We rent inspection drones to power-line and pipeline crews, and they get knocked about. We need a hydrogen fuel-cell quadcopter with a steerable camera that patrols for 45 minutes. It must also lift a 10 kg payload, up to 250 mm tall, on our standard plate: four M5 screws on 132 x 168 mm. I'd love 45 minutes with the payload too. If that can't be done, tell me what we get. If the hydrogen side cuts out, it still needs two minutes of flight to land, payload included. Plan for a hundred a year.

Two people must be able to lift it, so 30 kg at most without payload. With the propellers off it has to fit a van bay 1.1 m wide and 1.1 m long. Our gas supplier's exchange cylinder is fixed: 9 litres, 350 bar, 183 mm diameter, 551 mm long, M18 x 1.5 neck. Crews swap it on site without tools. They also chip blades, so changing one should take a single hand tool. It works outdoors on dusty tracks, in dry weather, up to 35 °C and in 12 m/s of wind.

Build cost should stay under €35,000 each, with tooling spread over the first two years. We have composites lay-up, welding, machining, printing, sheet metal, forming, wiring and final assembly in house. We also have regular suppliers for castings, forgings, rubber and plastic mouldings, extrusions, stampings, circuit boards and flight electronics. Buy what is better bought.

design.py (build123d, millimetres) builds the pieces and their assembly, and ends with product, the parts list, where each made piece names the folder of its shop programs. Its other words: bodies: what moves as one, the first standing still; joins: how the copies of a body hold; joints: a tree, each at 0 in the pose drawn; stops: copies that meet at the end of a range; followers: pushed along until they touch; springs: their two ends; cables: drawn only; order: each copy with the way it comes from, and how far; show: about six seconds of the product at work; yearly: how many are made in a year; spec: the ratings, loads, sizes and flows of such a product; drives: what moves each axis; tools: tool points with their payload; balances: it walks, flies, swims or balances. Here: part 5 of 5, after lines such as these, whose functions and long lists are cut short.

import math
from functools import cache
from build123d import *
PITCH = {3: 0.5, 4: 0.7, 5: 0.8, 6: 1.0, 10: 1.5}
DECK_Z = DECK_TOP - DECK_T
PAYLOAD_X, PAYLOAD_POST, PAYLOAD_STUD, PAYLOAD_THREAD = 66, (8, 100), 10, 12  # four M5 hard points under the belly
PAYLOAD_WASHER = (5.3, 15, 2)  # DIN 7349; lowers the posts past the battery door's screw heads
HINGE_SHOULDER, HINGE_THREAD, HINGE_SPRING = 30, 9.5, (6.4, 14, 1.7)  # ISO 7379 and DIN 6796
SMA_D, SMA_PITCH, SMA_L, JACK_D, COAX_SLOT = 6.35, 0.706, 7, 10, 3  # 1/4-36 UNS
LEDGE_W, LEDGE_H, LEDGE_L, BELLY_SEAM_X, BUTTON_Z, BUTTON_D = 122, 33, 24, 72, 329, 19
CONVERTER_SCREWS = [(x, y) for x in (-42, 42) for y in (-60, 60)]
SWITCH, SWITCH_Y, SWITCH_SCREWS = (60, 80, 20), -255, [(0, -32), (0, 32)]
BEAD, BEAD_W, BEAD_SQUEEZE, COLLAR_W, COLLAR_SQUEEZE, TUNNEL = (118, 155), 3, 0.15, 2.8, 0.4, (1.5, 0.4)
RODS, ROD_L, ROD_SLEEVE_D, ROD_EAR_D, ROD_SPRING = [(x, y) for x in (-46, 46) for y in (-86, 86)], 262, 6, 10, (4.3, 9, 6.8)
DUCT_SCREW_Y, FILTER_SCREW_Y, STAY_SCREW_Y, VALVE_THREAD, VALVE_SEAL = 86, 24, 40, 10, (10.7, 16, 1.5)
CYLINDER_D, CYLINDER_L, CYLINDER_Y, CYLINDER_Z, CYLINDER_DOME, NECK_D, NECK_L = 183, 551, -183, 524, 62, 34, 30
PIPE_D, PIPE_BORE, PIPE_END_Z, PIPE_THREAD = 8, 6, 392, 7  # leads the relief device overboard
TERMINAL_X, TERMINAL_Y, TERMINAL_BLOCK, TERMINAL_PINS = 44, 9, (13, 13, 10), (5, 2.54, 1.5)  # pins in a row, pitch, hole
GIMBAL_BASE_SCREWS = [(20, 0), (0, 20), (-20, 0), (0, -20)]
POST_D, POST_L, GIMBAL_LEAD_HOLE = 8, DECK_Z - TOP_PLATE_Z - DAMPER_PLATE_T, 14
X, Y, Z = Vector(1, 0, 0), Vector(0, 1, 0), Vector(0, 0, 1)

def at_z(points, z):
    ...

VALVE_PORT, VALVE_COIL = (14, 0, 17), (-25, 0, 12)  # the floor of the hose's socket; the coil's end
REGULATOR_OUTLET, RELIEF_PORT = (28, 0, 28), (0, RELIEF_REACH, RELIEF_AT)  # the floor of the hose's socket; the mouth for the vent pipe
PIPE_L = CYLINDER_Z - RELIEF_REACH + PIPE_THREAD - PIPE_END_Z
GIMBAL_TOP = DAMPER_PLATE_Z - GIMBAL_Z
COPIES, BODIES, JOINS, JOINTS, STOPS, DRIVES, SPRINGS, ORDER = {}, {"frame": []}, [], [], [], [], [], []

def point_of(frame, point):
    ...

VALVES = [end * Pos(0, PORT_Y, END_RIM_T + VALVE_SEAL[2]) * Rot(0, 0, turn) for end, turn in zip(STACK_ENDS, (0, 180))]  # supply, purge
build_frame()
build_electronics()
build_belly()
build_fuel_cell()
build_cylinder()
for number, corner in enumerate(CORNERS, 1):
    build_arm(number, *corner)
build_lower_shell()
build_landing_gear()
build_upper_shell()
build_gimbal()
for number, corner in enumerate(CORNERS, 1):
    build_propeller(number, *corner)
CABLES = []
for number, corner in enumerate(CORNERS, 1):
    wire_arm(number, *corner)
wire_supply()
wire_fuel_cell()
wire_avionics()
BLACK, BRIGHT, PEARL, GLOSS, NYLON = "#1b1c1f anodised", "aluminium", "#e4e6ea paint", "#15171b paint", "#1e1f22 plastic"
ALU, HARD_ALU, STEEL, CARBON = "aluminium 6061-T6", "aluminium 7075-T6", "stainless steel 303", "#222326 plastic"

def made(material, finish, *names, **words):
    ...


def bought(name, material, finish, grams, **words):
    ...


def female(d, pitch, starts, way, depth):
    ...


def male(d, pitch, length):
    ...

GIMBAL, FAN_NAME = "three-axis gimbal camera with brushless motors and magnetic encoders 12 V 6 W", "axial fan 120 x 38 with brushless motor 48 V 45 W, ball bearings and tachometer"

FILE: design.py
MOTOR, TURN_LATCH, BUTTON = "frameless outrunner motor 9616, 36 slots, 42 magnets, 110 rpm/V 48 V 2.6 kW", "quarter-turn cam latch with detent", "latching two-pole push button 19 mm 48 V 1 A IP67"
HATCH_BRAKE = "friction torque hinge insert 7 x 57, 1 N m"
PIECES = {
    **made(ALU, BLACK, "Lower deck", "Upper deck", "Side wall", "Middle web", "End web", "Bulkhead", "Root block", "Knuckle", "Arm sleeve", "Leg socket", "Damper plate", "Battery door"),
    **made(HARD_ALU, BLACK, "Latch lever"),
    **made(HARD_ALU, BRIGHT, "Propeller hub", "Propeller cap"),
    **made(ALU, BRIGHT, "Motor mount", "Controller housing", "Controller lid", "Motor base", "Motor bell", "Bearing spacer", "End plate"),
    **made(STEEL, "stainless steel", "Motor shaft", "Shaft washer", "Safety bolt"),
    **made("stainless steel 420", "stainless steel", "Catch pad"),
    **made("stainless steel 304", "stainless steel", "Safety spring", "Lifter spring"),
    **made("stainless spring steel 301", "stainless steel", "Cylinder strap"),
    **made("aluminium 5052-H32", BLACK, "Belly", "Stack stay"),
    **made("ABS", PEARL, "Cowl"),
    **made("PA12", PEARL, "Tail bezel", "Latch seat", *[f"{hand} {piece}" for hand in ("Right", "Left") for piece in ("sill", "tail cheek", "nose cheek", "fairing")]),
    **made("PA12", GLOSS, "Nose panel"),
    **made("PA12", NYLON, "Hatch hinge", "Hatch keeper", "Belly rear cap", "Belly front cap", "Battery cage", "Fan duct", "Filter frame", "Cradle", "Cylinder stop", "Skid tee", "Mast foot", "Antenna seat", "Latch wing"),
    **made("PC", "#15171b plastic", "Hatch", "Chin panel"),
    **made("PA12", "#f2f3f5 plastic", "Lamp lens"),
    **made("rubber EPDM", "black rubber", "Skid cap"),
    **made("titanium grade 2", "titanium", "Bipolar plate"),
    **made("stainless steel 316", "gold", "Cathode fin"),
    **made("copper", "gold", "Collector"),
    **made("silicone", "#b5482f plastic", "Insulator", "Cell gasket"),
    **made("FR4", "green plastic", "Power board", "Control board"),
    **made("PC", "#15171b plastic", "Hatch rib"),
    "Arm tube": bought("carbon fibre tube 40 x 37, cut and drilled", "carbon fibre", CARBON, 142),
    "Leg tube": bought("carbon fibre tube 30 x 27, cut and drilled", "carbon fibre", CARBON, 78),
    "Skid tube": bought("carbon fibre tube 30 x 27", "carbon fibre", CARBON, 150),
    "Mast tube": bought("carbon fibre tube 16 x 14", "carbon fibre", CARBON, 7),
    "Anticlockwise blade": bought("folding propeller blade 34 x 11 CCW", "carbon fibre", CARBON, 88),
    "Clockwise blade": bought("folding propeller blade 34 x 11 CW", "carbon fibre", CARBON, 88),
    "Stator": bought(MOTOR, "electrical steel", "copper", 370),
    "Magnet ring": bought(MOTOR, "steel", "#101012 paint", 140),
    "Bearing outer ring": {"bought": "BEARING 6001"},
    "Bearing inner ring": {"bought": "BEARING 6001"},
    "Speed controller": bought("potted FOC motor driver 14S 80 A with CAN, heat pad and plugs", "epoxy", NYLON, 75),
    "Lamp module": bought("LED navigation lamp module 12 V 2 W", "aluminium", "white plastic", 4),
    "Hinge bush": bought("flanged plain bush 6 x 8 x 7", "phosphor bronze", "bronze", 1.9),
    "Stop pin": bought("coiled spring pin ISO 8750 4 x 28", "stainless steel 420", "stainless steel", 1.3),
    "Mount pin": bought("coiled spring pin ISO 8750 4 x 45", "stainless steel 420", "stainless steel", 2),
    "Sleeve pin": bought("coiled spring pin ISO 8750 4 x 20", "stainless steel 420", "stainless steel", 0.9),
    "Safety pin": bought("coiled spring pin ISO 8750 3 x 26", "stainless steel 420", "stainless steel", 0.7),
    "Catch pin": bought("hardened and ground dowel pin ISO 8734 6 x 20", "stainless steel 420", "stainless steel", 4.4),
    "Latch pin": bought("hardened clevis pin 5 x 22.5 with groove for DIN 6799", "stainless steel 420", "stainless steel", 3.9),
    "Hatch lifter": bought("clevis pin 5 x 34 with groove for DIN 6799", "stainless steel", "stainless steel", 5.8),
    "Hinge pin": bought("shoulder screw ISO 7379 6 x 30 M5", "alloy steel", "blackened steel", 10.5,
                        threads=[{**male(5, PITCH[5], HINGE_SHOULDER + HINGE_THREAD)[0], "from": [0, 0, -HINGE_SHOULDER]}]),
    "Hinge spring": bought("disc spring DIN 6796 M6, 2 free, 5.3 kN at 1.7", "spring steel", "blackened steel", 1.4),
    "Catch spring": bought("four disc springs DIN 6796 M3.5, 4.2 free, 1.2 kN at 3.7", "spring steel", "blackened steel", 1),
    "Rod spring": bought("six disc springs DIN 6796 M4, 7.8 free, 2.5 kN at 6.8", "spring steel", "blackened steel", 2.3),
    "Bearing spring": bought("wave spring washer 22 x 27.5 x 0.3 for a 6001 bearing, three waves, 1.6 free, 40 N at 0.6", "stainless steel 301", "stainless steel", 0.5, flexible=True),
    "Stop buffer": bought("rubber buffer sleeve 4 x 9 x 17, 90 Shore A", "rubber NBR", "black rubber", 1),
    "Hatch pin": bought(HATCH_BRAKE, "stainless steel", "stainless steel", 10),
    "Hinge barrel": bought(HATCH_BRAKE, "zinc", "zinc steel", 7),
    "Payload post": bought("hexagon standoff M5 x 100, male and female", "aluminium", BLACK, 15,
                           threads=[{**male(5, PITCH[5], 0)[0], "to": [0, 0, PAYLOAD_STUD]}, *female(5, PITCH[5], [(0, 0, -PAYLOAD_POST[1])], Z, PAYLOAD_THREAD)]),
    "Blade sleeve": bought("spacer sleeve 8 x 6.1 x 8", "stainless steel", "stainless steel", 1.3),
    "Blade spring": bought("curved spring washer 8.3 x 16 x 0.4, 40 N at 0.6", "stainless steel 301", "stainless steel", 0.5, flexible=True),
    "Antenna": bought("helical GNSS antenna 24 x 45 with SMA plug", "ABS", NYLON, 18, threads=female(SMA_D, SMA_PITCH, [(0, 0)], Z, SMA_L + 1)),
    "Antenna jack": bought("SMA jack, angled, on its coaxial lead", "brass", "gold", 4, threads=[{**male(SMA_D, SMA_PITCH, SMA_L)[0], "to": [0, 0, SMA_L]}]),
    "Autopilot": bought("flight controller with redundant IMU, barometer and compass 5 V 3 W", "aluminium", BLACK, 80),
    "Radio link": bought("control and video radio link 2.4 GHz with two antenna jacks 12 V 8 W", "aluminium", BLACK, 60),
    "Radio antenna": bought("self-adhesive 2.4 GHz dipole antenna 12 x 38 on its coaxial lead", "polyimide", NYLON, 2),
    "Satellite receiver": bought("dual-antenna RTK receiver 5 V 1 W", "aluminium", BLACK, 40),
    "Pilot camera": bought("FPV camera 19 x 19 12 V 1 W", "ABS", NYLON, 12),
    "Arm connector": bought("XT60PW connector with plug 60 A", "PA6", "yellow plastic", 8),
    "Supply connector": bought("XT90PW connector with plug 90 A", "PA6", "yellow plastic", 16),
    "Battery terminal": bought("solder terminal block M5 13 x 13, 25 pins, 250 A", "brass", "tin", 12, threads=female(5, PITCH[5], [(0, 0)], Z, TERMINAL_BLOCK[2])),
    "Battery strap": bought("hook-and-loop strap 20 x 350", "fabric", "black rubber", 6),
    "Battery": bought("lithium polymer battery 12S 44.4 V 5 Ah 45C with protection board, thermistor, cell taps and QS10 180 A socket", "lithium polymer", "#28508c plastic", 1400),
    "Converter": bought("DC-DC converter 32-80 V to 50 V 3.5 kW with ideal diode and CAN", "aluminium", BRIGHT, 520, threads=female(3, 0.5, CONVERTER_SCREWS, Z, 7)),
    "Main switch": bought("solid-state battery switch 12S 250 A with precharge, fuse, shunt, balancer, 5 A charge limiter and CAN", "aluminium", BLACK, 150,
                          threads=female(3, 0.5, SWITCH_SCREWS, Z, 7)),
    "Main button": bought(BUTTON, "stainless steel", "stainless steel", 20, threads=male(BUTTON_D, 1, 22)),
    "Button nut": bought("thin nut M19 x 1", "stainless steel", "stainless steel", 3, threads=female(BUTTON_D, 1, [(0, 0)], Z, 3)),
    "Membrane": bought("membrane electrode assembly 160 cm2 with sealing frame 120 x 156 and grooved anode paper", "PET", "#4a4238 plastic", 7),
    "Contact gasket": bought("flexible graphite foil gasket 120 x 186 x 0.5", "graphite", "#55575b plastic", 8),
    "Cable lug": bought("tubular cable lug DIN 46235 10 mm2 M5", "copper", "tin", 4),
    "Rod sleeve": bought("PTFE tube 6 x 4.2", "PTFE", "white plastic", 7),
    "Solenoid valve": bought("hydrogen solenoid valve 2/2 normally shut 12 V 2 W, swivel stud M10 x 1, push-in port 6", "stainless steel", "stainless steel", 50, threads=male(VALVE_THREAD, 1, VALVE_THREAD)),
    "Valve seal": bought("bonded seal M10, steel ring with FKM lip", "stainless steel", "stainless steel", 1),
    "Cell monitor": bought("cell voltage monitor 64 channels with thermistor 5 V 0.5 W", "ABS", NYLON, 55),
    "Leak sensor": bought("hydrogen leak sensor 5 V 0.3 W", "ABS", NYLON, 6),
    "Filter": bought("air filter mat G4 207 x 156 x 7", "felt", "white plastic", 12),
    "Fan frame": bought(FAN_NAME, "PBT-GF30", "#131315 plastic", 200),
    "Fan rotor": bought(FAN_NAME, "PBT-GF30", "#131315 plastic", 110),
    "Fan seal": bought(FAN_NAME, "PET", "white plastic", 0.5),
    "Cylinder": bought("composite hydrogen cylinder 9 L 350 bar M18 x 1.5", "carbon fibre", "#2b2d31 plastic", 4300, threads=female(18, 1.5, [(0, 0, CYLINDER_L)], -Z, 25)),
    "Regulator": bought("cylinder valve with regulator 350 to 0.5 bar, quick coupling for 6 mm hose, fill coupling, relief device and pressure sensor with push-pull plug", "aluminium", BRIGHT, 320,
                        threads=male(18, 1.5, 18) + female(PIPE_D, 1, [RELIEF_PORT], -Y, PIPE_THREAD + 2)),
    "Vent pipe": bought(f"pipe nipple 8 x 6 x {PIPE_L}, M8 x 1", "stainless steel 316", "stainless steel", 19, threads=male(PIPE_D, 1, PIPE_THREAD + 2)),
    "Strap latch": bought("sprung draw latch with safety catch, weld-on, 300 N", "stainless steel 304", "stainless steel", 24),
    "Strap washer": bought("washer DIN 7349 M4", "stainless steel", "stainless steel", 1.2),
    "Payload washer": bought("washer DIN 7349 M5", "stainless steel", "stainless steel", 2.4),
    "Saddle pad": bought("self-adhesive EPDM rubber strip 10 x 2", "rubber EPDM", "black rubber", 4),
    "Strap liner": bought("self-adhesive EPDM rubber strip 20 x 2", "rubber EPDM", "black rubber", 5.6),
    "Latch body": bought(TURN_LATCH, "zinc", "chrome", 12),
    "Latch knob": bought(TURN_LATCH, "zinc", "chrome", 15),
    "Gimbal base": bought(GIMBAL, "aluminium", BLACK, 70, threads=female(3, 0.5, at_z(GIMBAL_BASE_SCREWS, GIMBAL_TOP), -Z, 7)),
    "Gimbal arm": bought(GIMBAL, "aluminium", BLACK, 85),
    "Gimbal yoke": bought(GIMBAL, "aluminium", BLACK, 80),
    "Gimbal camera": bought(GIMBAL, "aluminium", BLACK, 150),
    "Gimbal post": bought(f"spacer sleeve 8 x 3.2 x {POST_L:g}", "aluminium", BLACK, 5),
    "Upper lip": bought("self-adhesive TPE trim strip 8 x 2.5", "TPE", "#e4e6ea plastic", 14),
    "Lower lip": bought("self-adhesive TPE trim strip 10 x 2.5", "TPE", "#e4e6ea plastic", 18),
    "Battery pad": bought("self-adhesive PU foam pad 92 x 40 x 5", "foam", "black rubber", 1.3),
    "Lead grip": bought("split rubber sealing insert 28 for three leads", "rubber EPDM", "black rubber", 5),
    "Wire grommet": bought("oval rubber grommet 14 x 18", "rubber EPDM", "black rubber", 0.7),
    "Harness grommet": bought("split oval rubber grommet 18 x 8 x 10, bore 5", "rubber EPDM", "black rubber", 1.7),
    "Gimbal grommet": bought("rubber grommet 16 x 24 x 2", "rubber EPDM", "black rubber", 1.6),
    "Damper": bought("rubber damper ball 20 x 15", "rubber NR", "black rubber", 3),
    **{name: {"bought": f"{standard} {name.split()[-1]}", "finish": "blackened steel" if name.startswith("Cap") and "M6" not in name else "stainless steel"} for name in COPIES
       for kind, standard in (("Cap screw", "ISO4762"), ("Button screw", "ISO7380"), ("Countersunk screw", "ISO10642"), ("Washer", "ISO7089"), ("Lock nut", "ISO10511")) if name.startswith(kind)},
    **{name: {"bought": size} for name, size in {"Tapping screw": "TAPPING 2.9x9.5", "Clinch nut": "CLINCH M3", "Standoff": "STANDOFF M3x8",
       "Insert M3": "INSERT M3x6", "Insert M4": "INSERT M4x6", "Tie rod": f"ROD M4x{ROD_L}", "Set screw": "ISO4026 M10x8", "Spring plug": "ISO4026 M6x5", "Latch clip": "DIN6799 4"}.items()},
}


def flight(turns, yaw, roll, pitch, seconds):
    spins = {**{f"rotor {k}": 360 * turns for k in range(1, 5)}, **{f"fan {k}": 720 * turns for k in (1, 2)}}
    return {"move": {**spins, "gimbal yaw": yaw, "gimbal roll": roll, "gimbal pitch": pitch}, "seconds": seconds, "steady": True}


product = {
    "name": "Hydrogen inspection quadcopter",
    "yearly": 100,
    "pieces": PIECES,
    "bodies": BODIES,
    # Every screw in a metal thread is set with thread locker, and the lower motor bearings and the magnet rings with retaining compound; these are not listed
    "joins": JOINS,
    "joints": JOINTS,
    "stops": STOPS,
    "drives": DRIVES,
    "springs": SPRINGS,
    "followers": [{"joint": "hatch lifter", "between": ["Hatch lifter-1", "Hatch-1"], "toward": 1}],
    # A payload is screwed to the four posts, which hang from the bulkheads
    "tools": [{"on": "Payload post-1", "at": [0, 0, DECK_Z - PAYLOAD_WASHER[2] - PAYLOAD_POST[1]], "payload_kg": 10}],
    "balances": True,
    "cables": CABLES,
    "order": ORDER,
    "show": [flight(2, 0, 0, -45, 1.5), flight(5, 110, 25, -80, 1.5), flight(8, -110, -25, -20, 1.5), flight(10, 0, 0, 0, 1.5)],
    "spec": {"grams": 24200, "volts": 48, "watts": 3300, "run_hours": 0.75,
             "flows": [{"of": "hydrogen", "bar": 0.5, "in": point_of(VALVES[0], VALVE_PORT), "out": point_of(VALVES[1], VALVE_PORT), "bore": TUNNEL[1]}],
             "loads": [{"on": "Propeller hub-1", "newtons": 140, "way": [0, 0, 1]}, {"on": "Payload post-1", "newtons": 160, "way": [0, 0, -1]}]},
}
